We sell toys online only, and most returns of small flyers are either broken on arrival or damaged on the first day. We need a caged toy quadcopter, shaped like a flying saucer with a dome, that is played with bare hands by ages 8 and up.

1. 200,000 a year, in one colour: bright metallic orange.
2. No transmitter. It is tossed into the air, levels itself, holds its height above the floor and moves away from a hand held 10 to 30 cm from either side.
3. At least 0.08 h (4.8 minutes) of hovering on a charge.
4. No more than 130 mm across, 65 mm high and 40 g ready to fly.
5. No 12 mm ball may pass into the cage from any side.
6. A knock of 20 N down on the top, or 20 N inward on whatever stands out furthest at the side, leaves no damage.
7. It falls 1 m onto a hard floor, in any attitude, and flies again.
8. It charges from the 5 V USB micro-B lead that we pack with it. Lights show from outside that it is on and that it is charging.
9. It ships fully assembled and switched off. Nothing in the packing may switch it on.
10. Our returns bench must be able to change a rotor or the battery without breaking any part.
11. It is used indoors, in dry rooms.
12. The maker is a plastics moulder with hand assembly benches. It cannot fill long cage bars thinner than about 0.9 mm, and it has no vacuum metallising.

**Design reasoning**

**What the brief asks of the lift**

Mass drives everything. The budget is 28 g, but bars thick enough to fill, the coating, wire and solder may bring it to about 34 g, so I size the drives on 34 g. Each of four rotors then holds up 8.5 g. The other cases are 20 N on the crown, 20 N inward at the side and the 1 m fall.

**Four fixed rotors, driven directly**

One pair of large coaxial rotors would hover on less power. But it needs a reducer and a way of tilting the thrust, which are more small parts to break. Four fixed rotors steer by speed alone.

They stand at radius 33 mm, 46.7 mm apart, with blades 32.2 mm from tip to tip. The tips pass 4.6 mm inside the rim and 1.8 mm, seen from above, from its nearest screw lug. Larger blades would fit with the axes moved in a little, but for the same lift and blade shape torque grows with diameter. I estimate 0.34 mN m at hover; a 42 mm blade would take 0.34 × 42/32 = 0.45 mN m all the time, half as much again as the motor's rated 0.3 mN m. That means gears, so the blades stay small.

The motor is a 6 × 15 mm coreless type of 19,000 rpm per volt, which gives 0.50 mN m per ampere. Hover takes 0.34/0.50, or about 0.7 A. Full speed is 42,000 rpm at 1.1 A: 42,000/19,000 = 2.2 V, plus 1.1 A × 1.3 ohm = 1.4 V, makes 3.6 V. A winding much above 1.3 ohm would not reach it on a 3.7 V cell. Two sintered bushes in the motor carry the shaft.

The propellers are moulded in PP, which bends where a stiffer plastic would chip. White ones turn clockwise and black ones anticlockwise, so the bench can tell them apart. Three flats in the hub grip the 0.8 mm shaft with 0.09 mm of interference, and a rotor pulls off by hand.

**A cage that opens at its widest line**

Four separate rotor rings would be lighter, but leave the blades open from above. A closed lattice meets the ball test. Split left and right, its roof windows would need slides. Split at the rim, z 26.8 mm, both halves draw straight and every window is a shut-off between the two mould halves.

Both halves are ABS, which takes a chrome plating under orange lacquer without a vacuum chamber. The plating conducts, so the boards' copper keeps 0.4 mm from the shells.

In the upper half, four main ribs 3.2 mm wide carry most of a crown knock to the rim, up to 5 N each. A web makes each rib 2.4 mm deep under the roof, where the skin alone is 1.2 mm. Thin ribs and rings, 1.0 to 1.5 mm wide, fill the rest. The lower half is rim, spokes, rings, motor pods and battery tub in one piece, so one mould sets all four motor axes. It stands on a foot under each pod.

The outermost ring of the lower half, at radius 48.9 mm, guards the blade tips for 0.3 g. Without it 10.9 mm would stay open up to the rim, and a finger pressed in there could brush them. It leaves 6.7 mm. A finger 8.6 mm thick sinks 1.6 mm into that, and the tips pass 3.8 mm behind it.

**Seeing a hand past the cage**

Three infrared emitters and one receiver do the sensing; the emitters fire in turn. Side emitters at the body would shine into the cage's own rings. I put them at the rim instead, in black shrouds whose mouths stand 3 mm outside it. They therefore take the side knock. Behind each tube the spoke has a shoulder that bears, through the heat-shrink, on about 3.5 mm² of the shroud's rear: 20/3.5 is about 6 MPa. Hot glue straps the tube to its spoke.

The third emitter looks down through the belly. The receiver's lens hangs 2.9 mm below the belly, where it sees to both sides. Pinched heat-shrink behind the side emitters and the receiver, and a black spacer behind the downward emitter, keep stray light inside the tub from passing for a hand.

**Battery, switch and wires**

A 200 mAh lithium pouch lies in the tub with foam on top and the control board above. At 25C it gives 5 A. One jammed motor draws 3.7/1.3 = 2.8 A, so the firmware limits the total to 4.5 A and stops all motors on a jam. The slide switch is rated at 0.5 A, so it works the gate of a main transistor, which cuts motors, emitters and logic. Its knob ends about 20 mm from the centre, well inside the cage.

The micro-B socket opens in the belly. An amber lamp on top and a small one beside an arm show power; a 1 mm hole in the body cover shows charging. Motor leads rise in a slit in each pod and run along the arm, where a fence keeps them off the screw boss. The side emitters' leads lie in grooved spokes under glue.

**Moulds and bought parts**

At 200,000 a year every shaped plastic piece is injection moulded. Only the body cover needs a slide, for its charging hole. The foam is die cut. Motors, cell, optics, switch, socket, heat-shrink and the eight 1.4 × 4 mm screws are bought.

**Building it, and opening it again**

The leads are soldered on the bench, the cell's last. Cell, foam and board go into the tub, then the motors into their pods, then the lamp board and side tubes, which are glued. The cover traps motors and board with four screws from below. The propellers are pressed on, and the upper cage follows with four more screws.

A rotor change takes four screws. For the battery, the propellers and cover also come off and sixteen wires are unsoldered to free the board and the cell. Nothing breaks, but it is slow.

**Check against the brief**

1. Volume and colour: met, with moulded parts and orange lacquer over chrome.
2. Flight and hand sensing: to be tested. I estimate 52 g of lift at full speed, perhaps a tenth less in the cage. The thick blades may cost up to a seventh more, so a thrust stand comes first. The receiver sits nearer one side and sees only about half of the far emitter's patch.
3. Hovering time: missed. 0.2 Ah/(4 × 0.7 A) = 0.071 h, or 4.3 minutes. Hover also runs the motors at 0.34 mN m against 0.3 rated, which shortens their life. The cell must become 350 mAh, which at the full 40 g and with the lift losses of point 2 gives 0.35 Ah × 0.9 × 6/7/(2.8 A × 40/34) = 0.082 h; a timed hover must confirm it. It needs a larger tub, a higher current limit, and motors rated for the heavier hover with lift to spare, since these may lift only 52 × 0.9 × 6/7 = 40 g. Whether all the changes stay within the 6 g left must still be checked.
4. Size and mass: met, at 116 mm across the tubes, 57.7 mm high and about 34 g at most by estimate.
5. 12 mm ball: met. The widest gap, from the roof's outer ring to the band above the rim, is about 10.4 mm. A finger pressed into it can still touch a blade, and a small child's finger goes further. The two inner rings of the lower cage, 9.7 mm apart, let a finger in too. These and the cage's other gaps must narrow until the test finger for children over three, 8.6 mm thick, cannot touch a blade. More bars add mass, and those under the rotors cost lift, so they have to be worked out together with point 3.
6. Knocks: to be tested. I estimate that the crown sinks 2.6 mm, with the ring at radius 35 mm at about 0.7 of yield.
7. 1 m fall: missed on the crown, probably missed on the side tubes, to be tested elsewhere. The energy is 0.034 × 9.81 × 1 = 0.33 J. At 20 N per 2.6 mm that gives about 71 N, 3.6 times the rated knock, and bars can bend or crack. Heavier bars would cost lift that I do not have. The whole upper cage must be moulded in a tougher, springier plastic and take 0.04 × 9.81 × 1 = 0.39 J, at the full 40 g, without striking the blades or the top lamp. A springy dome alone could sink only 12 mm before the floor met the roof. Its shape and orange finish have to be worked out, and its falls tested. At a side tube, 3.5 mm² of ABS yields at about 3.5 × 40 = 140 N. To stay below that, the side would have to give 2 × 0.33/140 = 4.7 mm, and a spoke pushed endwise gives far less. The shoulder must bear on more of the shroud, and the tube needs a springy seat.
8. Charging and lights: met, by the 5 V micro-B socket, the two power lamps and the 1 mm hole for the charging lamp.
9. Off in the parcel: met with flat packing, which cannot reach the knob 11 mm above the feet, but only if the charging lead has its own compartment. The knob is open from below, and a loose plug could push it.
10. Repair: met, slowly for the battery.
11. Dry indoor use: met; nothing is sealed.
12. Maker's limits: met. The thinnest cage bars are 0.9 mm webs, and no vacuum coating is used.

**Open points**

None of these changes is in the model that follows, and each holds up its release:

- blades within a finger's reach (5)
- the falls on the crown and the side tubes (7)
- hovering time (3), with mass and lift summed again for all three.

design.py (build123d, millimetres) builds the pieces and their assembly, and ends with product, the parts list, where each made piece names the folder of its shop programs. Its other words: bodies: what moves as one, the first standing still; joins: how the copies of a body hold; joints: a tree, each at 0 in the pose drawn; holds_by: the pair that keeps a setting, or hand, or load; flexible: thin and springy; stops: copies that meet at the end of a range; cables: drawn only; order: each copy with the way it comes from, and how far; show: about six seconds of the product at work; in_place: wound, tied or threaded where it sits; yearly: how many are made in a year; spec: the ratings, loads, sizes and flows of such a product; drives: what moves each axis; balances: it walks, flies, swims or balances. Part 1 of 2:

FILE: design.py
"""Caged UFO toy quadcopter: four direct-drive rotors in a moulded saucer cage, steered by infrared echoes."""

import math

from build123d import *


WALL = 1.0
DRAFT = 1.0
PLAY = 0.2  # all round a soldered part where it passes a moulded wall
RIM_R = 55.0
RIM_SEAM_Z = 26.8  # the upper cage stands on the lower one here
BODY_SEAM_Z = 15.3  # the cover stands on the lower cage here

# Rotors
ROTOR_R = 33.0
ROTOR_ANGLES = (45, 135, 225, 315)
BLADE_ANGLES = (-54, 56, -17, -19)
MOTOR_D, MOTOR_L, MOTOR_Z = 6.0, 15.0, 2.8  # 0615 coreless motor
SHAFT_D, SHAFT_OUT = 0.8, 5.0
CAN_BORE, CAP_FLANGE, CAP_L = 5.3, 0.9, 2.2
STEM_D, BUSH_D, BUSH_L, BUSH_ZS = 2.1, 1.6, 1.2, (4.6, 14.2)
MAGNET_D, MAGNET_L = 4.0, 9.0
HUB_D, HUB_H, HUB_Z, BLADE_H = 3.0, 6.5, 19.3, 4.6
HUB_BORE, CRUSH = 0.82, 0.09  # the hub's and the pod's bores are clear, but for three ribs that are this much too tight
HUB_BORE_L = MOTOR_Z + MOTOR_L + SHAFT_OUT - HUB_Z  # the shaft's end stops on the floor of the bore
BLADE_CAMBER, BLADE_EDGE_T = 0.05, 0.2
BLADE = ((0.7, 2.2, 38), (3, 4.3, 35), (5.5, 5.4, 27), (10, 5.0, 19), (13.5, 4.2, 15), (15.3, 3.7, 14), (16.1, 2.2, 13))  # radius, chord, pitch angle
BLADE_TS = (0.95, 0.9, 0.85, 0.82, 0.8, 0.8, 0.75)
AEROFOIL = ((0, 0), (0.05, 0.5), (0.16, 0.87), (0.35, 1), (0.6, 0.95), (0.82, 0.6), (1, 0))  # share of the chord, share of the swell between edge and greatest thickness

# Upper cage
CROWN_Z, DOME_R = 57.7, 22.0
ROOF_CENTRE, ROOF_R = (12.4, -23.7), 70.1  # the arc that the roof is turned from
SKIN, DOME_SKIN, BAND_T, BAR_EDGE_R = 1.2, 1.0, 1.05, 0.4
BAND_Z, BAND_EDGE_R, TAB_DRAFT = 30.0, 1.0, 0.6  # the band is widest here
CROWN_DISC_R, GATE_DIMPLE_D, GATE_PIP_D = 4.4, 2.6, 1.2
ROOF_RINGS = ((10.8, 12.0), (18.7, 20.2), (26.9, 28.0), (34.5, 35.6), (43.5, 44.6))  # inner and outer radius
BAND_INNER_R, WINDOW_Z = 53.5, 31.3  # the windows are cut from this height up
MAIN_RIB_W, WINDOW_R = 3.2, 0.6
WEB_W, ROOF_WEB_DEPTH, DOME_WEB_DEPTH = 0.9, 1.2, 0.9  # the webs under the main ribs carry a knock on the crown to the rim
TAB_WEB_DEPTH = 0.6  # each web runs on down its tab to the seam
THIN_RIB_W = 1.0  # wide enough to fill in ABS
OUTER_RIB_ANGLES = (30, 60)
SLOT_COUNT, SLOT_W, SLOT_TOP_Z = 8, 21.3, 29.7
FIXING_R, FIXING_TOP_Z = 52.1, 30.9
RIM_SCREW_ANGLES = (39, 141, 219, 321)
RIM_PEG_ANGLES = (5, 85, 175, 275)
TAB_RIB_ANGLES = (-4, 49, 94, 131, 184, 229, 266, 311)

# Screws 1.4 x 4 for plastics
SCREW_D, SCREW_L, SCREW_HEAD_D = 1.4, 4.0, 2.7
BOSS_D, PILOT_D, CLEAR_D, TIP_ROOM = 3.0, 1.1, 1.6, 0.5
LEAD_IN = 0.2

# Lower cage
RIM_SECTION = ((53.7, 24.9), (53.95, 25.5), (53.97, RIM_SEAM_Z), (RIM_R, RIM_SEAM_Z), (RIM_R, 25.2), (54.75, 24.9), (54.72, 22.9), (53.72, 22.9))
LUG_Z, LUG_D, PEG_L = 25.6, 3.4, 1.2
LOWER_RINGS = ((26.3, 12.8, 14.0), (37.0, 12.0, 13.8), (45.0, 14.6, 15.9), (48.9, 16.8, 18.0))  # radius, bottom, top; the last keeps fingers off the blade tips
RING_W = 1.0
GUARD_Z, GUARD_RAMP = 10.6, (15.0, 20.0)  # at front and back the second ring reaches further down; it ramps there between these y
APRON_ANGLE, APRON_L, APRON_Z, APRON_R, APRON_T = -34, 14.0, 7.5, 3.5, 1.2  # a rounded apron hangs from the second ring beside pod 4
SPOKE_UNDER = ((45, 14.4), (50.5, 17.2), (53.5, 20.2), (54.6, 23.2))
SPOKE_OVER = ((45, 16.6), (49.5, 18.8), (51.8, 21.4), (52.5, 24.0))
CHANNEL_FLOOR = ((45, 15.6), (50.0, 18.2), (52.7, 21.0), (53.4, 24.0))
SPOKE_KNEE_R, SPOKE_ROOT_R = 35.5, 12.0
ARM_SPOKE_W, ARM_SPOKE_Z = 1.8, 11.0
CHANNEL_SPOKE_W, CHANNEL_W = 3.4, 1.6
X_SPOKE = (12.95, 14.0, BODY_SEAM_Z)  # bottom, floor of the channel, top
Y_SPOKE = (12.2, 13.25, 14.2)
WIRE_DROP_R = 38.4  # the side emitter's wires leave the channel here and pass round the spoke's flank
PIP_D, PIP_Z = 1.1, 15.6  # an ejector pip stands on each y spoke, over the inner ring
WAIST_X, WAIST_Y, FLANK_X_R, FLANK_Y_R, ARM_END_R = 17.6, 15.1, 36.0, 27.0, 31.0
DECK_Z, DECK_PARTING_Z, DECK_TOP_Z = 12.4, 13.1, 13.4
ARM_SCREW_R = 22.0
FENCE_ALONG, FENCE_OFF, FENCE_T = (20.0, 23.5), 1.65, 0.9  # in each arm a fence keeps the leads in a trough beside the screw boss
TUB_L, TUB_W, TUB_WALL, TUB_CORNER_R, TUB_EDGE_R, BELLY_Z = 35.1, 30.1, WALL, 7.0, 2.2, 4.1
TUB_DRAFT = 0.6
TUB_RIB_COUNT, TUB_RIB_PITCH, TUB_RIB_H, TUB_RIB_TOP_Z = 5, 3.8, 0.3, 10.5
FLOOR_Z = BELLY_Z + TUB_WALL
POD_D, POD_END_Z = 8.1, 3.9
POD_BORE, POD_DRAFT_Z = 6.05, 4.6  # the bore opens from here up
CRUSH_RIB_R, CRUSH_RIB_Z, CRUSH_RIB_ANGLES = 0.45, 7.0, (0, 120, 240)
FOOT_D = 2.0
STRAP_W, STRAP_IN, STRAP_OUT, STRAP_Z, STRAP_R = 3.3, 4.15, 4.45, 0.9, 3.0
SLIT_W, SLIT_Z, LEDGE_R = 1.15, 1.85, 2.1  # the leads pass under the motor and rise in the slit

# Body cover
COVER_WALL, COVER_TOP_Z, COVER_TOP_R, COVER_EDGE_R = 0.9, 19.9, 260.0, 1.7
SAUCER_R, SAUCER_TOP_Z, SAUCER_SPHERE_R = 13.0, 21.9, 38.0
BEAD_RS, BEAD_D = (6.2, 9.8), 0.7
COLLAR_D, COLLAR_HOLE, COLLAR_TOP_Z = POD_D, 4.0, 19.8
COLLAR_SEAT_R = ROTOR_R + COLLAR_D / 2 + PLAY  # a pod's spoke is level with the seam this far out, so that the collar sits flat
COLLAR_BORE, MOTOR_END_PLAY = 6.2, 0.2  # the collar steadies the can's top, 12 above the pod's ribs
WIRE_ARCH_W, WIRE_ARCH_H = 3.6, 1.2
SOCKET_RIB_L, SOCKET_ARCH_W, RUN_OUT_L, RUN_OUT_ZS = 7.5, 2.4, 5.0, (16.8, 20.4)
CLAMP_PIN_D, COPPER_GAP = 1.6, 0.4  # the shells are metallised, so the boards' copper keeps this far from them
CRUSH_TIP_D, CRUSH_TIP_H = 0.5, 0.25  # as moulded; the board flattens these tips when the cover is screwed down
PEEP_Z, PEEP_W, PEEP_H, PEEP_D = 17.2, 1.9, 2.6, 1.0

# Electrics
CELL_VOLTS, LOGIC_VOLTS, LIMIT_AMPS = 3.7, 2.8, 4.5
BOARD_L, BOARD_W, BOARD_T, BOARD_CORNER_R = 30.0, 27.0, 0.8, 1.5
BOARD_Z = BODY_SEAM_Z - BOARD_T
POST_X, POST_Y, POST_W, BOARD_PEG_D, BOARD_HOLE_D = 11.1, 12.0, 1.3, 1.1, 1.4
POSTS = [(sx * POST_X, sy * POST_Y) for sx in (1, -1) for sy in (1, -1)]
BOARD_PEGS = [(x, y) for x, y in POSTS if x * y < 0]
POST_L, SOCKET_POST_L = 2.8, 2.0
CELL_W, CELL_L, CELL_T = 20.0, 25.0, 7.0  # size 702025
PROTECTION_W, PROTECTION_L, PROTECTION_T = 18.0, 2.0, 4.5  # its protection board, taped to the sealed end
CELL_Y = -PROTECTION_L / 2
PAD_W, PAD_L, PAD_T, PAD_CORNER_R = 16.0, 18.0, 1.0, 1.5
LAMP_D, LAMP_FLANGE_D, LAMP_H, LAMP_Z = 4.8, 5.6, 4.8, 21.7
LEAD_PITCH, LEAD_W, LEAD_HOLE_D, LEAD_TAIL = 2.54, 0.5, 0.9, 0.6
OPTIC_D, OPTIC_FLANGE_D, OPTIC_L, OPTIC_FLANGE_T, OPTIC_LEAD_L = 3.0, 3.8, 5.2, 1.0, 1.8  # T-1 (3 mm) package
SHROUD_L, SHROUD_D, NOSE_L, NOSE_D, SHROUD_SEAT = 7.0, 5.8, 2.6, 5.25, 5.4
MOUTH_X, TUBE_Z = 58.0, 14.1
SLEEVE_T = 0.3
SLEEVE_D = SHROUD_D + 2 * SLEEVE_T
SLEEVE_TAIL = ((SLEEVE_T, 0.7, 4.8), (2, 0.95, 4.5), (4, 1.3, 3.8), (6, 1.6, 3.0), (7.9, 1.8, 2.4))  # behind the shroud, droop, diameter
PINCH_L, PINCH_RAMP = 1.0, 0.9  # the tail's end is pinched shut round the wires
WIRE_LANE = 0.25  # the two wires of a side emitter lie this far either side of the spoke's middle
SADDLE_X, SHOULDER_Z = (47.5, 53.2), 15.3  # behind the shroud the saddle reaches down as a shoulder
GLUE_COLLAR = ((48.6, 0.9, 5.0, 18.6, 4.4), (50.5, 0.1, 7.2, 20.3, 4.8), (52.7, 0, 7.3, 19.7, 4.4), (54.8, 0, 6.8, 17.7, 4.0))  # x, droop, diameter, top, width at the top
GLUE_BEAD_X, GLUE_BEAD_L, GLUE_BEAD_W, GLUE_BEAD_H = 26.0, 11.0, 3.2, 1.2
BAY_X, BAY_Y = 13.15, 5.0  # the four places beside the cell
DOWN_EMITTER, RECEIVER = (BAY_X, -BAY_Y), (-BAY_X, BAY_Y)
SPACER_L = 5.0
DOWN_OPTIC_Z = BOARD_Z - SPACER_L
DOWN_MOUTH_Z = DOWN_OPTIC_Z - OPTIC_FLANGE_T - SHROUD_SEAT
RECEIVER_TIP_Z = 1.2  # its lens stands bare below the belly and sees all round
RECEIVER_Z = RECEIVER_TIP_Z + OPTIC_L
RECEIVER_PITCH, SPLAY_Z = 2.0, (4.5, 6.5)  # its leads are splayed to this pitch between these heights over its back
HOOD_NECK, HOOD_L = 2.0, 3.8  # its sleeve is pinched shut round the leads between these heights over its back
SWITCH_AT, SWITCH_L, SWITCH_W, SWITCH_H = (12.7, 4.7), 8.6, 4.4, 4.4  # SK-12D07 slide switch
SWITCH_PITCH, SWITCH_LUG_Y, SWITCH_LUG_HOLE_D = 2.0, 4.1, 1.1
KNOB_W, KNOB_H, KNOB_L, SWITCH_THROW = 1.6, 2.0, 5.0, 2.0
KNOB_Z = BOARD_Z - SWITCH_H / 2
KNOB_NOTCH_W = KNOB_W + SWITCH_THROW + 4 * PLAY
USB_AT, USB_W, USB_H, USB_L = (-BAY_X, -BAY_Y), 7.5, 2.5, 10.0  # upright USB 2.0 micro-B receptacle, its mouth in the belly
USB_PINS, USB_LUGS, USB_LUG_HOLE_D = (-1.3, 1.3), (-3.5, 3.5), 0.9
LAMP_BOARD_R, LAMP_BOARD_W, LAMP_BOARD_L, LAMP_BOARD_OUT, LAMP_BOARD_CORNER_R = 27.0, 3.4, 9.9, 7.2, 0.8
LAMP_BOARD_PADS = ((-0.6, 1.1), (-0.6, 2.6))  # cathode and anode wire, from the outer end
WIRE_D, WIRE_HOLE_D, CELL_WIRE_D, CELL_HOLE_D = 0.4, 0.6, 0.8, 1.0
CORNERS = ((1, 1), (-1, 1), (-1, -1), (1, -1))  # toward rotors 1 to 4
MOTOR_PADS = [((sx * 7.6, sy * 12.2), (sx * 7.6, sy * 10.6)) for sx, sy in CORNERS]  # plus, minus
SIDE_PADS = [((s * 12.2, -s * 1.5), (s * 13.7, -s * 1.5)) for s in (1, -1)]  # anode, cathode
CELL_PADS = ((2.1, -7.0), (-2.1, -7.0))  # plus, minus
STATUS_PADS = ((13.7, 10.7), (13.7, 12.2))  # plus, minus

UP = (Align.CENTER, Align.CENTER, Align.MIN)
DOWN = (Align.CENTER, Align.CENTER, Align.MAX)
OUTWARD = (Align.MIN, Align.CENTER)


def polar(radius, angle, z=0.0):
    return (radius * math.cos(math.radians(angle)), radius * math.sin(math.radians(angle)), z)


def around(radius, angles, z=0.0):
    """Places on a circle, each with its x pointing outward."""
    return [Location(polar(radius, a, z), a) for a in angles]


def turned(points):
    """A half section (radius, height), ready to be revolved about z."""
    with BuildSketch(Plane.XZ, mode=Mode.PRIVATE) as section:
        Polygon(*points, align=None)
    return section.sketch


def pilot_hole(clamped):
    """A blind pilot hole with its lead-in, rising from z = 0, for a screw that clamps that thickness."""
    with BuildPart(mode=Mode.PRIVATE) as hole:
        r, depth = PILOT_D / 2, SCREW_L - clamped + TIP_ROOM
        revolve(turned([(0, 0), (r + LEAD_IN, 0), (r + 0.02, LEAD_IN), (r - 0.02, depth), (0, depth)]), Axis.Z)
    return hole.part


def arm_sides(radius, z):
    """A place on each arm with its x pointing outward, and the sign of its y toward the nearer x spoke."""
    return [(place, -sx * sy) for place, (sx, sy) in zip(around(radius, ROTOR_ANGLES, z), CORNERS)]


def drafted_bar(width, *flank):
    """A bar along x; flank: heights, each with how far the sides stand out there."""
    with BuildPart(mode=Mode.PRIVATE) as bar:
        with BuildSketch(Plane.YZ):
            Polygon(*[(width / 2 + out, z) for z, out in flank], *[(-width / 2 - out, z) for z, out in reversed(flank)], align=None)
        extrude(amount=RIM_R)
    return bar.part


def fixing_plan(width, z, angles=RIM_SCREW_ANGLES + RIM_PEG_ANGLES):
    """The rim's fixings from above: each is round about its screw or peg and runs out into the rim."""
    with BuildSketch(Plane.XY.offset(z), mode=Mode.PRIVATE) as plan:
        with Locations(*around(FIXING_R, angles)):
            Circle(width / 2)
            Rectangle(RIM_R - FIXING_R - 0.6, width, align=OUTWARD)
    return plan.sketch


# ---------------------------------------------------------------- upper cage

def hood(depth, wall=None, dome_depth=None):
    """Half section of all that lies under the upper cage's skin, from that depth on."""
    wall = depth if wall is None else wall
    lean, r = math.tan(math.radians(DRAFT)), RIM_R - wall
    foot = r + (BAND_Z - RIM_SEAM_Z) * math.tan(math.radians(TAB_DRAFT)) * (1 if wall else -1)
    with BuildSketch(Plane.XZ, mode=Mode.PRIVATE) as section:
        with Locations(ROOF_CENTRE):
            Circle(ROOF_R - depth)
        with Locations((0, CROWN_Z - DOME_R)):
            Circle(DOME_R - (dome_depth or depth))
        side = [(foot, RIM_SEAM_Z), (r, BAND_Z), (r - (CROWN_Z + 1 - BAND_Z) * lean, CROWN_Z + 1)]
        Polygon((0, RIM_SEAM_Z), *side, (0, CROWN_Z + 1), align=None, mode=Mode.INTERSECT)
        if not depth:
            fillet(section.vertices().filter_by_position(Axis.X, RIM_R - 1, RIM_R).sort_by(Axis.Y)[-1], BAND_EDGE_R)
    return section.sketch


def roof_windows():
    """The openings between the rings and ribs, seen from above."""
    dome_ring, split_ring = sum(ROOF_RINGS[0]) / 2, sum(ROOF_RINGS[3]) / 2
    with BuildSketch(Plane.XY.offset(WINDOW_Z), mode=Mode.PRIVATE) as plan:
        Circle(BAND_INNER_R)
        for inner, outer in reversed(ROOF_RINGS):
            Circle(outer, mode=Mode.SUBTRACT)
            Circle(inner)
        Circle(CROWN_DISC_R, mode=Mode.SUBTRACT)
        with PolarLocations(0, 4):
            Rectangle(RIM_R, MAIN_RIB_W, align=OUTWARD, mode=Mode.SUBTRACT)
        with PolarLocations(dome_ring, 4, 45):
            Rectangle(split_ring - dome_ring, THIN_RIB_W, align=OUTWARD, mode=Mode.SUBTRACT)
        for angle in OUTER_RIB_ANGLES:
            with PolarLocations(split_ring, 4, angle):
                Rectangle(RIM_R - split_ring, THIN_RIB_W, align=OUTWARD, mode=Mode.SUBTRACT)
        fillet(plan.vertices(), WINDOW_R)
    return plan.sketch


def lattice():
    """The hood with its windows; the bars are rounded on top, then underneath."""
    with BuildPart(mode=Mode.PRIVATE) as part:
        revolve(hood(0), Axis.Z)
        revolve(hood(SKIN, BAND_T, DOME_SKIN), Axis.Z, mode=Mode.SUBTRACT)
        extrude(roof_windows(), amount=CROWN_Z, mode=Mode.SUBTRACT)
        for side in (1, -1):
            skin = part.faces().filter_by(lambda face: face.inner_wires() and side * face.normal_at().Z > 0 and face.center().Z > WINDOW_Z)
            upright = set(part.faces().filter_by(lambda face: face.geom_type in (GeomType.PLANE, GeomType.CYLINDER)).edges())
            fillet([edge for edge in skin.edges() if edge in upright], BAR_EDGE_R)
    return part.part


def make_upper_cage():
    with BuildPart(mode=Mode.PRIVATE) as webs:
        revolve(hood(SKIN / 2), Axis.Z)
        revolve(hood(SKIN + ROOF_WEB_DEPTH, BAND_T + TAB_WEB_DEPTH, DOME_SKIN + DOME_WEB_DEPTH), Axis.Z, mode=Mode.SUBTRACT)
        with BuildPart(mode=Mode.PRIVATE) as cross:
            with PolarLocations(CROWN_DISC_R, 4):
                add(drafted_bar(WEB_W, (RIM_SEAM_Z, 0), (CROWN_Z, (CROWN_Z - RIM_SEAM_Z) * math.tan(math.radians(DRAFT / 2)))))
        add(cross.part, mode=Mode.INTERSECT)
    with BuildPart(mode=Mode.PRIVATE) as fixings:
        extrude(fixing_plan(BOSS_D, RIM_SEAM_Z), amount=6, taper=-DRAFT)
        with BuildSketch(Plane.XY.offset(RIM_SEAM_Z)):
            with Locations(*around(BAND_INNER_R - 0.2, TAB_RIB_ANGLES)):
                Rectangle(1.2, THIN_RIB_W, align=OUTWARD)
        extrude(amount=6, taper=-DRAFT)
        revolve(hood(SKIN / 2), Axis.Z, mode=Mode.INTERSECT)
        with Locations((0, 0, FIXING_TOP_Z)):
            Cylinder(BAND_INNER_R - 0.05, 3, align=UP, mode=Mode.SUBTRACT)
        with Locations(*around(FIXING_R, RIM_SCREW_ANGLES + RIM_PEG_ANGLES, RIM_SEAM_Z)):
            add(pilot_hole(RIM_SEAM_Z - LUG_Z), mode=Mode.SUBTRACT)
        # a pad keeps the wall under the gate's dimple
        with Locations((0, 0, CROWN_Z - DOME_SKIN - 0.4)):
            Cone(GATE_DIMPLE_D / 2, GATE_DIMPLE_D / 2 + 0.8, 0.6, align=UP)
    with BuildPart(mode=Mode.PRIVATE) as openings:
        for k in range(SLOT_COUNT):
            with BuildSketch(Plane.YZ.rotated((0, 0, (k + 0.5) * 360 / SLOT_COUNT)).offset(FIXING_R)):
                with Locations((0, SLOT_TOP_Z)):
                    RectangleRounded(SLOT_W, 6, 0.6, align=(Align.CENTER, Align.MAX))
        extrude(amount=4)
        pip, dimple = GATE_PIP_D / 2, GATE_DIMPLE_D / 2
        revolve(turned([(pip, CROWN_Z + 0.1), (pip + 0.1, CROWN_Z - 0.35), (dimple - 0.3, CROWN_Z - 0.35), (dimple + 0.1, CROWN_Z + 0.1)]), Axis.Z)
    with BuildPart() as cage:
        add([lattice(), webs.part, fixings.part])
        add(openings.part, mode=Mode.SUBTRACT)
    return cage.part


# ---------------------------------------------------------------- lower cage

def star(inset, z):
    """The body from above: four arms between hollow flanks."""
    with BuildSketch(Plane.XY.offset(z), mode=Mode.PRIVATE) as plan:
        Circle(ARM_END_R + inset / 2)
        with PolarLocations(WAIST_X + FLANK_X_R, 2):
            Circle(FLANK_X_R + inset, mode=Mode.SUBTRACT)
        with PolarLocations(WAIST_Y + FLANK_Y_R, 2, 90):
            Circle(FLANK_Y_R + inset, mode=Mode.SUBTRACT)
    return plan.sketch


def spoke(width, root, bottom, top, level_r=SPOKE_KNEE_R):
    """A spoke along x that runs level from its root, its top as far as level_r, then sweeps up into the rim."""
    inner, outer = SPOKE_OVER[-1][0], SPOKE_UNDER[-1][0]
    with BuildPart(mode=Mode.PRIVATE) as part:
        with BuildSketch(Plane.XZ):
            with BuildLine():
                Spline((SPOKE_KNEE_R, bottom), *SPOKE_UNDER)
                Polyline(SPOKE_UNDER[-1], (outer, RIM_SEAM_Z), (inner + 0.1, RIM_SEAM_Z), SPOKE_OVER[-1])
                Spline((level_r, top), *SPOKE_OVER)
                Polyline((level_r, top), (root, top), (root, bottom), (SPOKE_KNEE_R, bottom))
            make_face()
        extrude(amount=width, both=True)
        add(drafted_bar(width, (bottom - 1, -0.06), (DECK_PARTING_Z, 0), (BODY_SEAM_Z + 0.5, 0), (RIM_SEAM_Z + 0.1, 0.2)), mode=Mode.INTERSECT)
    return part.part


def channel(floor, level_r):
    """The groove in a spoke along x: level as far as level_r, then up to the rim."""
    end_r, end_z = CHANNEL_FLOOR[-1]
    with BuildPart(mode=Mode.PRIVATE) as part:
        with BuildSketch(Plane.XZ):
            with BuildLine():
                Spline((level_r, floor), *CHANNEL_FLOOR)
                Polyline((end_r, end_z), (end_r + 0.1, RIM_SEAM_Z + 1), (SPOKE_ROOT_R, RIM_SEAM_Z + 1), (SPOKE_ROOT_R, floor), (level_r, floor))
            make_face()
        extrude(amount=CHANNEL_W, both=True)
        add(drafted_bar(CHANNEL_W, (GUARD_Z, 0), (BODY_SEAM_Z + 0.5, 0), (RIM_SEAM_Z + 2, 0.2)), mode=Mode.INTERSECT)
    return part.part


def channels():
    grooves = {0: channel(X_SPOKE[1], WIRE_DROP_R), 90: channel(Y_SPOKE[1], SPOKE_KNEE_R)}
    return [place * groove for angle, groove in grooves.items() for place in around(0, (angle, angle + 180))]


def guard_rings():
    with BuildPart(mode=Mode.PRIVATE) as rings:
        with BuildSketch(Plane.XZ) as section:
            radius, _, top = LOWER_RINGS[1]
            with Locations((radius, top)):
                Trapezoid(RING_W + 0.06, top - GUARD_Z, 90 - DRAFT, rotation=180, align=(Align.CENTER, Align.MIN))
            for radius, bottom, top in LOWER_RINGS[:1] + LOWER_RINGS[2:]:
                with Locations((radius, top)):
                    Rectangle(RING_W, top - bottom, align=(Align.CENTER, Align.MAX))
            fillet(section.vertices(), 0.35)
        revolve(axis=Axis.Z)
        with BuildSketch(Plane.YZ):
            near, far = GUARD_RAMP
            Polygon((-far, GUARD_Z - 0.1), (far, GUARD_Z - 0.1), (near, LOWER_RINGS[1][1]), (-near, LOWER_RINGS[1][1]), align=None)
        extrude(amount=RIM_R, both=True, mode=Mode.SUBTRACT)
    return rings.part


def apron():
    with BuildPart(mode=Mode.PRIVATE) as part:
        depth = DECK_PARTING_Z - APRON_Z
        with BuildSketch(Plane.XZ):
            with Locations((LOWER_RINGS[1][0], DECK_PARTING_Z)):
                Trapezoid(APRON_T, depth + 0.5, 90 - DRAFT, rotation=180, align=(Align.CENTER, Align.MIN))
        revolve(axis=Axis.Z)
        with BuildSketch(Plane.YZ.rotated((0, 0, APRON_ANGLE))):
            with Locations((0, APRON_Z)):
                RectangleRounded(APRON_L, 2 * depth, APRON_R, align=(Align.CENTER, Align.MIN))
        extrude(amount=RIM_R, mode=Mode.INTERSECT)
    return part.part


def tub(inset):
    """The battery tub under the deck; inset by a wall, the room in it."""
    top, bottom = (DECK_TOP_Z, FLOOR_Z) if inset else (DECK_Z, BELLY_Z)
    with BuildPart(mode=Mode.PRIVATE) as part:
        with BuildSketch(Plane.XY.offset(top)):
            RectangleRounded(TUB_L - 2 * inset, TUB_W - 2 * inset, TUB_CORNER_R - inset)
        extrude(amount=bottom - top, taper=TUB_DRAFT)
        fillet(part.faces().sort_by(Axis.Z)[0].edges(), TUB_EDGE_R - inset)
    return part.part


def blade_down(inward, outward, width, top, bottom, radius, draft):
    """A drafted blade along x with rounded lower corners: the strap round a pod, and the slit in it."""
    with BuildPart(mode=Mode.PRIVATE) as part:
        with BuildSketch(Plane.XY.offset(top)):
            with Locations((-inward, 0)):
                Rectangle(inward + outward, width, align=OUTWARD)
        extrude(amount=bottom - top, taper=draft)
        fillet(part.edges().group_by(Axis.Z)[0].filter_by(Axis.Y), radius)
    return part.part


def pod():
    """A motor pod about the motor's axis: a tube, a strap under its open end, and a foot."""
    r = POD_D / 2
    with BuildPart(mode=Mode.PRIVATE) as part:
        revolve(turned([(0, POD_END_Z), (r - 0.11, POD_END_Z), (r, DECK_PARTING_Z), (r - 0.04, BODY_SEAM_Z), (0, BODY_SEAM_Z)]), Axis.Z)
        fillet(part.edges().filter_by(GeomType.CIRCLE).sort_by(Axis.Z)[0], 0.6)
        with BuildPart(mode=Mode.PRIVATE) as strap:
            with Locations((0, 0, STRAP_Z)):
                Cone(STRAP_OUT - 0.12, STRAP_OUT, DECK_Z + 0.3 - STRAP_Z, align=UP)
            fillet(strap.edges().sort_by(Axis.Z)[0], STRAP_R)
            add(blade_down(STRAP_IN, STRAP_OUT + 1, STRAP_W, DECK_Z + 1, 0, 0.3, DRAFT * 0.6), mode=Mode.INTERSECT)
        add(strap.part)
        with BuildPart(mode=Mode.PRIVATE) as foot:
            Cone(FOOT_D / 2, FOOT_D / 2 + 0.05, STRAP_Z + 0.3, align=UP)
            fillet(foot.edges().sort_by(Axis.Z)[0], 0.4)
        add(foot.part)
    return part.part


def pod_bore():
    """The motor's seat with its ribs and lead-in, the room under it, and the slit for its leads."""
    r = POD_BORE / 2
    with BuildPart(mode=Mode.PRIVATE) as part:
        revolve(turned([(0, SLIT_Z), (LEDGE_R - 0.5, SLIT_Z), (LEDGE_R, MOTOR_Z), (r, MOTOR_Z), (r, POD_DRAFT_Z), (r + 0.1, BODY_SEAM_Z - 0.3), (r + 0.15, BODY_SEAM_Z), (0, BODY_SEAM_Z)]), Axis.Z)
        with Locations(*around((MOTOR_D - CRUSH) / 2 + CRUSH_RIB_R, CRUSH_RIB_ANGLES, CRUSH_RIB_Z)):
            Cylinder(CRUSH_RIB_R, CRUSH_RIB_Z - MOTOR_Z, align=DOWN, mode=Mode.SUBTRACT)
            Cone(CRUSH_RIB_R, 0.1, 1, align=UP, mode=Mode.SUBTRACT)
        add(blade_down(STRAP_IN + 0.4, 0, SLIT_W + 0.2, DECK_TOP_Z + 0.3, SLIT_Z, 0.3, DRAFT * 0.55))
    return part.part


def side_tube_room():
    """The outside of a side tube's sleeve, as the saddle under the +x spoke receives it."""
    with BuildPart(mode=Mode.PRIVATE) as part:
        with Locations((MOUTH_X - SHROUD_L, 0, TUBE_Z)):
            add(sleeve_tail(0))
        with Locations((MOUTH_X, 0, TUBE_Z)):
            Cylinder(SLEEVE_D / 2, SHROUD_L + SLEEVE_T, rotation=(0, 90, 0), align=DOWN)
    return part.part


def side_spoke():
    """The +x spoke, without its channel. A knock on the side tube goes into the shoulder of its saddle."""
    rear, front = SADDLE_X
    with BuildPart(mode=Mode.PRIVATE) as part:
        add(spoke(CHANNEL_SPOKE_W, SPOKE_ROOT_R, X_SPOKE[0], X_SPOKE[2]))
        with BuildSketch(Plane.XZ):
            Polygon((rear, SHOULDER_Z), (front - 0.1, SHOULDER_Z), (front + 0.9, SPOKE_UNDER[-1][1] - 1), (SPOKE_OVER[2][0] + 0.8, SPOKE_OVER[2][1]), SPOKE_UNDER[1], (rear, SHOULDER_Z + 1), align=None)
        extrude(amount=CHANNEL_SPOKE_W / 2, both=True)
        add(side_tube_room(), mode=Mode.SUBTRACT)
    return part.part


def knob_notch():
    """The gap in the tub's wall that the switch's knob drops into."""
    with BuildPart(mode=Mode.PRIVATE) as part:
        with BuildSketch(Plane.XY.offset(KNOB_Z - KNOB_H / 2 - 0.3)):
            with Locations((WAIST_X, SWITCH_AT[1])):
                Rectangle(3, KNOB_NOTCH_W)
        extrude(amount=6, taper=-DRAFT)
    return part.part


def lamp_board_place(z):
    """The outer end of the status lamp's board, which lies across arm 1."""
    return Rot(0, 0, ROTOR_ANGLES[0]) * Pos(LAMP_BOARD_R, -LAMP_BOARD_OUT, z)


def board_posts():
    """Middle and length of the posts under the board: one at each corner, and one that takes the charging plug's pull."""
    return [*((x, y + math.copysign((POST_L - POST_W) / 2, y), POST_L) for x, y in POSTS), (-POST_X, USB_AT[1], SOCKET_POST_L)]


def make_lower_cage():
    with BuildPart() as cage:
        revolve(turned(RIM_SECTION), Axis.Z)
        # spokes: channels on the axes, plain ones from the pods
        with PolarLocations(0, 2):
            add(side_spoke())
        with PolarLocations(0, 2, 90):
            add(spoke(CHANNEL_SPOKE_W, SPOKE_ROOT_R, Y_SPOKE[0], Y_SPOKE[2]))
        with Locations(*around(0, ROTOR_ANGLES)):
            add(spoke(ARM_SPOKE_W, ROTOR_R, ARM_SPOKE_Z, BODY_SEAM_Z, COLLAR_SEAT_R))
        add([guard_rings(), apron()])
        # deck, tub and pods, then the rooms in them
        extrude(star(0, DECK_Z), amount=BODY_SEAM_Z - DECK_Z)
        add(tub(0))
        with Locations(*around(ROTOR_R, ROTOR_ANGLES)):
            add(pod())
        extrude(star(COVER_WALL, DECK_TOP_Z), amount=BODY_SEAM_Z, mode=Mode.SUBTRACT)
        add([tub(TUB_WALL), knob_notch()], mode=Mode.SUBTRACT)
        with Locations(*around(ROTOR_R, ROTOR_ANGLES)):
            add(pod_bore(), mode=Mode.SUBTRACT)
        add(channels(), mode=Mode.SUBTRACT)
        with Locations(*around(LOWER_RINGS[0][0], (90, 270), Y_SPOKE[1])):
            Box(PIP_D + 0.1, CHANNEL_W + 0.2, Y_SPOKE[2] - Y_SPOKE[1], align=UP)
            Cone(PIP_D / 2, PIP_D / 2 - 0.05, PIP_Z - Y_SPOKE[1], align=UP)
        # posts that box the cell in and carry the board
        with BuildSketch(Plane.XY.offset(BOARD_Z)):
            for x, y, length in board_posts():
                with Locations((x, y)):
                    Rectangle(POST_W, length)
        extrude(amount=FLOOR_Z - 0.1 - BOARD_Z, taper=-DRAFT / 2)
        with Locations(*[(x, y, BOARD_Z) for x, y in BOARD_PEGS]):
            Cone(BOARD_PEG_D / 2, BOARD_PEG_D / 2 - 0.04, BOARD_T - 0.1, align=UP)
        # ribs on the wall that the knob's notch weakens
        with BuildSketch(Plane.XY.offset(TUB_RIB_TOP_Z)):
            with Locations((TUB_L / 2 - TUB_WALL, 0)), GridLocations(0, TUB_RIB_PITCH, 1, TUB_RIB_COUNT):
                Rectangle(2 * TUB_RIB_H, WALL)
        extrude(amount=FLOOR_Z + 0.2 - TUB_RIB_TOP_Z, taper=-TUB_DRAFT)
        # the belly is shut but for the downward emitter, the receiver and the charging socket
        with BuildSketch(Plane.XY.offset(BELLY_Z)):
            with Locations(DOWN_EMITTER):
                Circle(NOSE_D / 2 + PLAY)
            with Locations(RECEIVER):
                Circle(OPTIC_D / 2 + PLAY)
            with Locations(USB_AT):
                RectangleRounded(USB_H + 2 * PLAY, USB_W + 2 * PLAY, PLAY)
        extrude(amount=FLOOR_Z + 0.5 - BELLY_Z, mode=Mode.SUBTRACT)
        # in each arm, the hole for the cover's screw and the fence for the leads
        with Locations(*around(ARM_SCREW_R, ROTOR_ANGLES, DECK_Z)):
            Cylinder(CLEAR_D / 2, DECK_TOP_Z - DECK_Z, align=UP, mode=Mode.SUBTRACT)
        with Locations(*[place * Pos(0, side * (FENCE_OFF + FENCE_T / 2)) for place, side in arm_sides(sum(FENCE_ALONG) / 2, DECK_TOP_Z)]):
            Box(FENCE_ALONG[1] - FENCE_ALONG[0], FENCE_T, BODY_SEAM_Z - DECK_TOP_Z, align=UP)
        # seat of the status lamp's board, with a notch for its wires
        with Locations(lamp_board_place(BOARD_Z)):
            Box(LAMP_BOARD_W + 0.2, LAMP_BOARD_L + 1, 2, align=(Align.CENTER, Align.MIN, Align.MIN), mode=Mode.SUBTRACT)
        with Locations(lamp_board_place(DECK_TOP_Z)):
            Box(LAMP_BOARD_W / 2, LAMP_BOARD_OUT, 2, align=(Align.CENTER, Align.MIN, Align.MIN), mode=Mode.SUBTRACT)
        # lugs for the upper cage: four take a screw, four carry a peg
        extrude(fixing_plan(LUG_D, LUG_Z), amount=RIM_SEAM_Z - LUG_Z)
        with Locations(*around(FIXING_R, RIM_SCREW_ANGLES, LUG_Z)):
            Cylinder(CLEAR_D / 2, RIM_SEAM_Z - LUG_Z, align=UP, mode=Mode.SUBTRACT)
        with Locations(*around(FIXING_R, RIM_PEG_ANGLES, RIM_SEAM_Z)):
            Cone(PILOT_D / 2 - 0.02, PILOT_D / 2 - 0.04, PEG_L, align=UP)
    return cage.part


# ---------------------------------------------------------------- body cover

def cover_body(inset):
    """The cover's star with its rounded edge and the saucer on top; inset by a wall, the room under it."""
    with BuildPart(mode=Mode.PRIVATE) as saucer:
        with Locations((0, 0, SAUCER_TOP_Z - SAUCER_SPHERE_R)):
            Sphere(SAUCER_SPHERE_R - inset, rotation=(90, 0, 0))
        with Locations((0, 0, BODY_SEAM_Z)):
            Cylinder(SAUCER_R + 0.3, 8, align=UP, mode=Mode.INTERSECT)
    with BuildPart(mode=Mode.PRIVATE) as part:
        extrude(star(inset, BODY_SEAM_Z), amount=6, taper=DRAFT)
        with Locations((0, 0, COVER_TOP_Z - COVER_TOP_R)):
            Sphere(COVER_TOP_R - inset, rotation=(90, 0, 0), mode=Mode.INTERSECT)
        top = part.faces().filter_by(GeomType.SPHERE)[0]
        fillet(top.outer_wire().edges().filter_by(lambda e: e.length > 10 or math.hypot(e.center().X, e.center().Y) < ARM_END_R - 1), COVER_EDGE_R - inset)
        add(saucer.part)
    return part.part


def peephole():
    """The hole that the charging lamp shines through; a slide forms it."""
    with BuildPart(mode=Mode.PRIVATE) as part:
        with Locations(Plane.XZ.offset(WAIST_Y - WALL - 0.4) * Pos(0, PEEP_Z + 0.3)):
            Cone(PEEP_D / 2, PEEP_D / 2 + 0.05, 2, align=UP)
    return part.part


def collar_bore():
    """The room for a motor's top, from the seam up; a rib across it keeps the can down."""
    with BuildPart(mode=Mode.PRIVATE) as part:
        Cone(COLLAR_BORE / 2 + 0.04, COLLAR_BORE / 2, COLLAR_TOP_Z - COVER_WALL - BODY_SEAM_Z, align=UP)
        with Locations((0, 0, MOTOR_Z + MOTOR_L + MOTOR_END_PLAY - BODY_SEAM_Z)):
            Box(COVER_WALL, COLLAR_D, 2, align=UP, mode=Mode.SUBTRACT)
    return part.part


def cover_notches():
    """Arches for the side emitters' wires, and a relief over the lamp board's tracks."""
    with BuildPart(mode=Mode.PRIVATE) as part:
        with BuildSketch(Plane.YZ.offset(WAIST_X - 2), Plane.YZ.offset(-WAIST_X - 1)):
            with Locations((0, BODY_SEAM_Z)):
                RectangleRounded(WIRE_ARCH_W, 2 * WIRE_ARCH_H, WIRE_ARCH_H - 0.1)
        extrude(amount=3)
        with Locations(lamp_board_place(BODY_SEAM_Z)):
            Box(LAMP_BOARD_W, LAMP_BOARD_OUT, 2 * COPPER_GAP, align=(Align.CENTER, Align.MIN, Align.CENTER))
    return part.part


def make_body_cover():
    with BuildPart() as cover:
        add(cover_body(0))
        with BuildSketch(Plane.XZ):
            for r in BEAD_RS:
                with Locations((r, SAUCER_TOP_Z - SAUCER_SPHERE_R + math.sqrt(SAUCER_SPHERE_R**2 - r**2) - 0.15)):
                    Circle(BEAD_D / 2)
        revolve(axis=Axis.Z)
        # collars over the motors
        with BuildPart(mode=Mode.PRIVATE) as collar:
            Cone(COLLAR_D / 2, COLLAR_D / 2 - 0.05, COLLAR_TOP_Z - BODY_SEAM_Z, align=UP)
            fillet(collar.edges().sort_by(Axis.Z)[-1], 0.7)
        with Locations(*around(ROTOR_R, ROTOR_ANGLES, BODY_SEAM_Z)):
            add(collar.part)
        with BuildSketch(Plane.XZ.offset(WAIST_Y - 0.6)):
            with Locations((0, PEEP_Z)):
                SlotOverall(PEEP_H, PEEP_W, rotation=90)
        extrude(amount=0.8)
        add([cover_body(COVER_WALL), peephole()], mode=Mode.SUBTRACT)
        with Locations(*around(ROTOR_R, ROTOR_ANGLES, BODY_SEAM_Z)):
            add(collar_bore(), mode=Mode.SUBTRACT)
            Cylinder(COLLAR_HOLE / 2, 6, align=UP, mode=Mode.SUBTRACT)
        with Locations((0, 0, BODY_SEAM_Z)):
            Cylinder(LAMP_FLANGE_D / 2 + PLAY, 8, align=UP, mode=Mode.SUBTRACT)
        add(cover_notches(), mode=Mode.SUBTRACT)
        # a tongue closes the tub's notch above the switch's knob
        with BuildSketch(Plane.XY.offset(BODY_SEAM_Z)):
            add(star(0, 0))
            add(star(COVER_WALL, 0), mode=Mode.SUBTRACT)
            with Locations((WAIST_X, SWITCH_AT[1])):
                Rectangle(3, KNOB_NOTCH_W - 0.3, mode=Mode.INTERSECT)
        extrude(amount=KNOB_Z + KNOB_H / 2 + 0.3 - BODY_SEAM_Z)
        # screw bosses, which reach down to the deck
        with Locations(*around(ARM_SCREW_R, ROTOR_ANGLES, DECK_TOP_Z)):
            Cone(BOSS_D / 2, BOSS_D / 2 + 0.08, 5.2, align=UP)
        # pins that clamp the board on its posts; the two that meet no peg end in a crush tip, which takes up the board's tolerance
        with Locations(*[(x, y, BODY_SEAM_Z) for x, y in POSTS]):
            Cone(CLAMP_PIN_D / 2, CLAMP_PIN_D / 2 + 0.06, 3.5, align=UP)
        with Locations(*[(*post, BODY_SEAM_Z) for post in POSTS if post not in BOARD_PEGS]):
            Cone(0, CRUSH_TIP_D / 2, CRUSH_TIP_H, align=DOWN)
        with BuildPart(mode=Mode.PRIVATE) as ribs:
            # one rib takes the charging plug's push, and others tie the bosses to the wall
            end = POST_W / 2 - POST_X
            with BuildSketch(Plane.XY.offset(BODY_SEAM_Z)):
                with Locations((end - SOCKET_RIB_L, USB_AT[1])):
                    Rectangle(SOCKET_RIB_L + RUN_OUT_L - 0.1, COVER_WALL, align=OUTWARD)
                with Locations(*[place * Pos(0, -side * (BOSS_D - 0.5)) for place, side in arm_sides(ARM_SCREW_R, 0)]):
                    Rectangle(COVER_WALL, BOSS_D - 0.5)
            extrude(amount=6, taper=-DRAFT / 2)
            add(cover_body(COVER_WALL / 2), mode=Mode.INTERSECT)
            # the first arches over the socket's solder joints, and runs out into the saucer above the board's parts
            with BuildSketch(Plane.XZ.offset(-USB_AT[1])):
                Polygon((end, BODY_SEAM_Z), (end + RUN_OUT_L, BODY_SEAM_Z), (end + RUN_OUT_L, RUN_OUT_ZS[1]), (end + 0.05, RUN_OUT_ZS[0]), align=None)
            extrude(amount=COVER_WALL, both=True, mode=Mode.SUBTRACT)
            with Locations((*USB_AT, BODY_SEAM_Z)):
                Cylinder(SOCKET_ARCH_W / 2, 2 * COVER_WALL, rotation=(90, 0, 0), mode=Mode.SUBTRACT)
        add(ribs.part)
        # the ties run on down as keys, which land on the fences if the cover is turned a quarter
        with Locations(*[place * Pos(0, -side * (FENCE_OFF + 0.2)) for place, side in arm_sides(ARM_SCREW_R, BODY_SEAM_Z)]):
            Box(COVER_WALL, FENCE_T + 0.5, BODY_SEAM_Z - DECK_TOP_Z - 0.3, align=DOWN)
        with Locations(*around(ARM_SCREW_R, ROTOR_ANGLES, DECK_TOP_Z)):
            add(pilot_hole(DECK_TOP_Z - DECK_Z), mode=Mode.SUBTRACT)
    return cover.part


# ---------------------------------------------------------------- propellers and optics

def on_camber(chord, pitch, share):
    """A point of a blade's camber line, that share of the chord behind the leading edge, as (y, z) about the blade's line."""
    along, slope = (share - 0.5) * chord, math.radians(pitch)
    return along * math.cos(slope), 4 * BLADE_CAMBER * chord * share * (1 - share) - along * math.sin(slope)


def make_propeller_cw():
    with BuildPart(mode=Mode.PRIVATE) as blade:
        for (radius, chord, pitch), thickness in zip(BLADE, BLADE_TS):
            line = [(*on_camber(chord, pitch, share), (BLADE_EDGE_T + swell * (thickness - BLADE_EDGE_T)) / 2 / math.cos(math.radians(pitch))) for share, swell in AEROFOIL]
            back, face = ([(y, BLADE_H + z + side * rise) for y, z, rise in line] for side in (1, -1))
            with BuildSketch(Plane.YZ.offset(radius)):
                with BuildLine():
                    Spline(*back)
                    Line(back[-1], face[-1])
                    Spline(*face[::-1])
                    Line(face[0], back[0])
                make_face()
        loft()
    with BuildPart() as propeller:
        r = HUB_D / 2
        with BuildSketch(Plane.XZ) as hub:
            Polygon((0, 0), (r - 0.08, 0), (r, BLADE_H), (r - 0.03, HUB_H), (0, HUB_H), align=None)
            fillet(hub.vertices().group_by(Axis.Y)[-1].sort_by(Axis.X)[-1], 1.0)
        revolve(axis=Axis.Z)
        with PolarLocations(0, 2):
            add(blade.part)
        with BuildSketch():
            Circle(HUB_BORE / 2)
            RegularPolygon((SHAFT_D - CRUSH) / 2, 3, major_radius=False, mode=Mode.INTERSECT)
        extrude(amount=HUB_BORE_L, mode=Mode.SUBTRACT)
        Cone(HUB_BORE / 2 + LEAD_IN, SHAFT_D / 2 - CRUSH, 0.5, align=UP, mode=Mode.SUBTRACT)
    return propeller.part


def make_propeller_ccw():
    with BuildPart() as propeller:
        add(make_propeller_cw())
        mirror(about=Plane.XZ, mode=Mode.REPLACE)
    return propeller.part


def make_shroud():
    """Narrows an emitter's beam; the mouth is at z = 0, and a T-1 package is glued in the bore."""
    seat, back = OPTIC_D / 2 + 0.03, OPTIC_FLANGE_D / 2 + 0.03
    with BuildPart() as shroud:
        revolve(turned([(seat + 0.15, 0), (NOSE_D / 2 - 0.05, 0), (NOSE_D / 2, NOSE_L), (SHROUD_D / 2 - 0.06, NOSE_L), (SHROUD_D / 2, SHROUD_L), (back + 0.06, SHROUD_L),
                        (back, SHROUD_SEAT), (seat + 0.1, SHROUD_SEAT), (seat, SHROUD_SEAT - 0.3), (seat, SHROUD_SEAT - 2.6)]), Axis.Z)
    return shroud.part


def sleeve_tail(inset):
    with BuildPart(mode=Mode.PRIVATE) as tail:
        for behind, droop, d in SLEEVE_TAIL:
            with BuildSketch(Plane.YZ.offset(-behind)):
                with Locations((0, -droop)):
                    Circle(d / 2 - inset)
        loft()
    return tail.part

def make_sleeve():
    """Heat-shrink tube as shrunk over a side shroud and its emitter's leads; the shroud's rear is at x = 0.
    Its tail points at the receiver, and is pinched shut while hot, so that no light leaves it."""
    with BuildPart() as sleeve:
        with BuildSketch():
            inner, length = SHROUD_D / 2, SHROUD_L - NOSE_L
            Polygon((-SLEEVE_T, 0), (0, 0), (0, inner), (length, inner - 0.06), (length, inner + 0.1), (length - 0.5, SLEEVE_D / 2), (-SLEEVE_T, SLEEVE_D / 2), align=None)
        revolve(axis=Axis.X)
        add(sleeve_tail(0))
        end, droop, d = SLEEVE_TAIL[-1]
        with BuildPart(mode=Mode.PRIVATE) as room:
            add(sleeve_tail(SLEEVE_T))
            split(bisect_by=Plane.YZ.offset(PINCH_L + PINCH_RAMP - end))
        add(room.part, mode=Mode.SUBTRACT)
        with BuildSketch(Plane.XZ * Pos(-end, -droop)):
            flat = WIRE_D / 2 + SLEEVE_T
            Polygon((0, flat), (PINCH_L, flat), (PINCH_L + PINCH_RAMP, d * 0.75), (0, d * 0.75), align=None)
            mirror(about=Plane.XZ)
        extrude(amount=d, both=True, mode=Mode.SUBTRACT)
        with Locations((-end, WIRE_LANE, -droop), (-end, -WIRE_LANE, -droop)):
            Cylinder(WIRE_D / 2, PINCH_L + PINCH_RAMP, rotation=(0, 90, 0), align=UP, mode=Mode.SUBTRACT)
        behind, droop, d = SLEEVE_TAIL[0]
        with Locations((-behind, 0, -droop)):
            Cylinder(d / 2 - SLEEVE_T, behind, rotation=(0, 90, 0), align=UP, mode=Mode.SUBTRACT)
    return sleeve.part


def make_glue_collar():
    """Hot glue that runs round the +x side tube and over its spoke, and so straps the tube into the saddle."""
    with BuildPart() as collar:
        for x, droop, d, top, width in GLUE_COLLAR:
            r, z, neck = d / 2, TUBE_Z - droop, width / 2
            half = [(0.71 * r, z - 0.71 * r), (r, z), ((r + neck) / 2, (z + top) / 2 + 0.2), (0.75 * neck, top - 0.5)]
            with BuildSketch(Plane.YZ.offset(x)):
                with BuildLine():
                    Spline((0, z - r), *half, (0, top), *[(-y, h) for y, h in reversed(half)], periodic=True)
                make_face()
        loft()
        add(side_tube_room(), mode=Mode.SUBTRACT)
        add(side_spoke(), mode=Mode.SUBTRACT)
        add(guard_rings(), mode=Mode.SUBTRACT)  # the glue runs round the outermost ring
    return collar.part


def make_glue_bead():
    """Hot glue over the wires in a spoke's channel; the spoke's top is z = 0."""
    with BuildPart() as bead:
        with BuildSketch(Plane.XY.offset(GLUE_BEAD_H - GLUE_BEAD_W / 2)):
            Ellipse(GLUE_BEAD_L / 2, GLUE_BEAD_W / 2)
            split(bisect_by=Plane.XZ)
        revolve(axis=Axis((0, 0, GLUE_BEAD_H - GLUE_BEAD_W / 2), (1, 0, 0)))
        split(bisect_by=Plane.XY)
        Box(GLUE_BEAD_L - 5, CHANNEL_W, X_SPOKE[2] - X_SPOKE[1] - WIRE_D - 0.1, align=DOWN)
    return bead.part


def optic(lead_ys, lead_l):
    """A T-1 package that looks along -z, with the back of its flange at z = 0."""
    with BuildPart() as part:
        Cylinder(OPTIC_D / 2, OPTIC_L, align=DOWN)
        fillet(part.edges().sort_by(Axis.Z)[0], OPTIC_D / 2 - 0.1)
        Cylinder(OPTIC_FLANGE_D / 2, OPTIC_FLANGE_T, align=DOWN)
        with Locations(*[(0, y) for y in lead_ys]):
            Box(LEAD_W, LEAD_W, lead_l, align=UP)
    return part.part


TWO_LEADS = (LEAD_PITCH / 2, -LEAD_PITCH / 2)
THREE_LEADS = (LEAD_PITCH / 2, 0, -LEAD_PITCH / 2)
SPLAYED_LEADS = (RECEIVER_PITCH, 0, -RECEIVER_PITCH)


def make_side_emitter():
    return optic(TWO_LEADS, OPTIC_LEAD_L)


def make_down_emitter():
    return optic(TWO_LEADS, BODY_SEAM_Z + LEAD_TAIL - DOWN_OPTIC_Z)


def make_spacer():
    """A black LED spacer: it sets the downward emitter's height and plugs the rear of its shroud."""
    with BuildPart() as spacer:
        Cylinder(OPTIC_FLANGE_D / 2, SPACER_L, align=UP)
        with Locations(*[(0, y) for y in TWO_LEADS]):
            Cylinder(LEAD_W * 0.75, SPACER_L, align=UP, mode=Mode.SUBTRACT)
    return spacer.part


def make_receiver():
    with BuildPart() as receiver:
        add(optic(THREE_LEADS, SPLAY_Z[0]))
        with BuildSketch(Plane.YZ):
            for root, end in zip(THREE_LEADS, SPLAYED_LEADS):
                line = ((root, SPLAY_Z[0]), (end, SPLAY_Z[1]), (end, BODY_SEAM_Z + LEAD_TAIL - RECEIVER_Z))
                Polygon(*[(y + LEAD_W / 2, z) for y, z in line], *[(y - LEAD_W / 2, z) for y, z in reversed(line)], align=None)
        extrude(amount=LEAD_W / 2, both=True)
    return receiver.part


def make_receiver_sleeve():
    """Heat-shrink tube over the receiver's flange and back, pinched shut round its leads: no light reaches it from inside the tub."""
    with BuildPart() as sleeve:
        r = OPTIC_FLANGE_D / 2
        with BuildSketch(Plane.XZ):
            Polygon((0, 0.5), (r - 0.5, 0.5), (r, 0), (r, -OPTIC_FLANGE_T), (r + SLEEVE_T, -OPTIC_FLANGE_T), (r + SLEEVE_T, 0.3), (r + 0.1, HOOD_NECK), (r + 0.1, HOOD_L), (0, HOOD_L), align=None)
        revolve(axis=Axis.Z)
        with BuildSketch(Plane.XZ):
            flat = LEAD_W / 2 + SLEEVE_T
            half = ((r + 0.5, -OPTIC_FLANGE_T), (r + 0.5, 0.2), (flat, HOOD_NECK), (flat, HOOD_L))
            Polygon(*half, *[(-x, z) for x, z in reversed(half)], align=None)
        extrude(amount=OPTIC_FLANGE_D, both=True, mode=Mode.INTERSECT)
        with Locations(*[(0, y) for y in THREE_LEADS]):
            Box(LEAD_W, LEAD_W, HOOD_L, align=UP, mode=Mode.SUBTRACT)
    return sleeve.part


def make_top_lamp():
    """A 4.8 mm straw-hat LED that stands on its leads."""
    with BuildPart() as lamp:
        Cylinder(LAMP_D / 2, LAMP_H - 0.9, align=UP)
        fillet(lamp.edges().sort_by(Axis.Z)[-1], 0.5)
        with Locations((0, 0, LAMP_H - 2.2)):
            Sphere(2.2)
        Cylinder(LAMP_FLANGE_D / 2, 1.1, align=UP)
        with Locations(*[(0, y) for y in TWO_LEADS]):
            Box(LEAD_W, LEAD_W, LAMP_Z - BOARD_Z + LEAD_TAIL, align=DOWN)
    return lamp.part


# ---------------------------------------------------------------- motor, from the back of its end cap

def make_motor_can():
    with BuildPart() as can:
        r, bore, stem, front = MOTOR_D / 2, CAN_BORE / 2, STEM_D / 2, MOTOR_L - 0.4
        revolve(turned([(bore, CAP_FLANGE), (r, CAP_FLANGE), (r, MOTOR_L - 0.2), (r - 0.2, MOTOR_L), (stem, MOTOR_L), (stem, BUSH_ZS[1] + BUSH_L), (BUSH_D / 2, BUSH_ZS[1] + BUSH_L),
                        (BUSH_D / 2, BUSH_ZS[0]), (stem, BUSH_ZS[0]), (stem, front), (bore, front)]), Axis.Z)
    return can.part


def make_motor_cap():
    """The end cap with its two wire brushes."""
    with BuildPart() as cap:
        Cylinder(MOTOR_D / 2, CAP_FLANGE, align=UP)
        chamfer(cap.edges().sort_by(Axis.Z)[0], 0.2)
        Cylinder(CAN_BORE / 2, CAP_L, align=UP)
        with Locations((0, 0, CAP_FLANGE)):
            Cylinder(CAN_BORE / 2 - 0.6, CAP_L, align=UP, mode=Mode.SUBTRACT)
        with Locations((0, 0.7, 1.7), (0, -0.7, 1.7)):
            Box(CAN_BORE - 1, 0.15, 0.4)
    return cap.part


def make_motor_magnet():
    with BuildPart() as magnet:
        Cylinder(MAGNET_D / 2, MAGNET_L, align=UP)
        Cylinder(STEM_D / 2, MAGNET_L, align=UP, mode=Mode.SUBTRACT)
    return magnet.part


def make_motor_bush():
    with BuildPart() as bush:
        Cylinder(BUSH_D / 2, BUSH_L, align=UP)
        Cylinder(SHAFT_D / 2 + 0.02, BUSH_L, align=UP, mode=Mode.SUBTRACT)
    return bush.part


def make_motor_rotor():
    """Shaft, commutator and the ironless cup winding, which turns between magnet and can."""
    shaft, cup, top = SHAFT_D / 2, CAN_BORE / 2 - 0.15, MOTOR_L + SHAFT_OUT
    with BuildPart() as rotor:
        revolve(turned([(0, CAP_FLANGE + 0.05), (0.6, CAP_FLANGE + 0.05), (0.6, 2.8), (cup, 2.8), (cup, 13.6), (cup - 0.35, 13.6), (cup - 0.35, 3.6), (0.7, 3.6),
                        (0.7, BUSH_ZS[0] - 0.05), (shaft, BUSH_ZS[0] - 0.05), (shaft, top - 0.1), (shaft - 0.1, top), (0, top)]), Axis.Z)
    return rotor.part


# ---------------------------------------------------------------- boards and supply

def leads_at(centre, ys):
    return [(centre[0], centre[1] + y) for y in ys]


SWITCH_PINS = (-SWITCH_PITCH, 0, SWITCH_PITCH)
SWITCH_LUGS = (-SWITCH_LUG_Y, SWITCH_LUG_Y)


def make_control_board():
    with BuildPart() as board:
        with BuildSketch():
            RectangleRounded(BOARD_L, BOARD_W, BOARD_CORNER_R)
            for d, places in ((BOARD_HOLE_D, BOARD_PEGS), (CELL_HOLE_D, CELL_PADS), (SWITCH_LUG_HOLE_D, leads_at(SWITCH_AT, SWITCH_LUGS)),
                              (USB_LUG_HOLE_D, leads_at(USB_AT, USB_LUGS)), (LEAD_HOLE_D, leads_at(USB_AT, USB_PINS)),
                              (WIRE_HOLE_D, [p for pair in (*MOTOR_PADS, *SIDE_PADS, STATUS_PADS) for p in pair]),
                              (LEAD_HOLE_D, leads_at((0, 0), TWO_LEADS) + leads_at(DOWN_EMITTER, TWO_LEADS) + leads_at(RECEIVER, SPLAYED_LEADS) + leads_at(SWITCH_AT, SWITCH_PINS))):
                with Locations(*places):
                    Circle(d / 2, mode=Mode.SUBTRACT)
        extrude(amount=BOARD_T)
    return board.part


def make_lamp_board():
    with BuildPart() as board:
        with BuildSketch():
            RectangleRounded(LAMP_BOARD_W, LAMP_BOARD_L, LAMP_BOARD_CORNER_R, align=(Align.CENTER, Align.MIN))
            with Locations(*LAMP_BOARD_PADS):
                Circle(WIRE_HOLE_D / 2, mode=Mode.SUBTRACT)
        extrude(amount=BOARD_T)
    return board.part


def make_switch_body():
    """Hangs under the board, whose underside is z = 0."""
    with BuildPart() as body:
        Box(SWITCH_W, SWITCH_L, SWITCH_H, align=DOWN)
        with Locations((SWITCH_W / 2, 0, -SWITCH_H / 2)):
            Box(2.5, KNOB_W + SWITCH_THROW, KNOB_H + 0.1, align=(Align.MAX, Align.CENTER, Align.CENTER), mode=Mode.SUBTRACT)
        with Locations((0.5, 0, -SWITCH_H / 2)):
            Box(2.1, 4 + SWITCH_THROW, KNOB_H + 0.9, mode=Mode.SUBTRACT)
        with Locations(*leads_at((0, 0), SWITCH_PINS + SWITCH_LUGS)):
            Box(LEAD_W, 0.4, BOARD_T + LEAD_TAIL, align=UP)
    return body.part


def make_switch_knob():
    with BuildPart() as knob:
        with Locations((0.5, 0)):
            Box(2, 4, KNOB_H + 0.8)
        Box(SWITCH_W / 2 + KNOB_L, KNOB_W, KNOB_H, align=(Align.MIN, Align.CENTER, Align.CENTER))
    return knob.part


def make_usb_socket():
    """USB 2.0 micro-B receptacle, 6.9 x 1.85 inside; it hangs under the board, whose underside is z = 0."""
    with BuildPart() as socket:
        for wall, depth, mode in ((0, USB_L, Mode.ADD), (0.3, 3.5, Mode.SUBTRACT)):
            w, h = USB_W / 2 - wall, USB_H / 2 - wall
            with BuildSketch(Plane.XY.offset(-USB_L)):
                Polygon((-h, 0.8 - w), (0.8 - h, -w), (h, -w), (h, w), (0.8 - h, w), (-h, w - 0.8), align=None)
            extrude(amount=depth, mode=mode)
        with Locations((0.35, 0, 0.8 - USB_L)):
            Box(0.6, 5, 2.8, align=UP)
        with Locations(*leads_at((0, 0), USB_PINS + USB_LUGS)):
            Box(LEAD_W, 0.4, BOARD_T + LEAD_TAIL, align=UP)
    return socket.part


def make_cell():
    with BuildPart() as cell:
        Box(CELL_W, CELL_L, CELL_T, align=UP)
        fillet(cell.edges(), 1.2)
        with BuildPart(mode=Mode.PRIVATE) as protection:
            with Locations((0, CELL_L / 2, 0.5)):
                Box(PROTECTION_W, 2 * PROTECTION_L, PROTECTION_T, align=UP)
            fillet(protection.edges(), 0.6)
        add(protection.part)
    return cell.part


def make_cell_pad():
    """Foam on the pouch, which keeps the board's parts and solder tips off it."""
    with BuildPart() as pad:
        with BuildSketch():
            RectangleRounded(PAD_W, PAD_L, PAD_CORNER_R)
        extrude(amount=PAD_T)
    return pad.part


def make_screw():
    """Pan-head screw for plastics; the head bears on z = 0."""
    with BuildPart() as screw:
        r, head = SCREW_D / 2, SCREW_HEAD_D / 2
        revolve(turned([(0, -SCREW_L), (0.15, -SCREW_L), (r, -SCREW_L + 1.1), (r, 0), (head, 0), (head, 0.67), (0.95, 1.16), (0, 1.16)]), Axis.Z)
        with BuildSketch(Plane.XY.offset(1.16)):
            Rectangle(1.5, 0.35)
            Rectangle(0.35, 1.5)
        extrude(amount=-0.7, mode=Mode.SUBTRACT)
    return screw.part
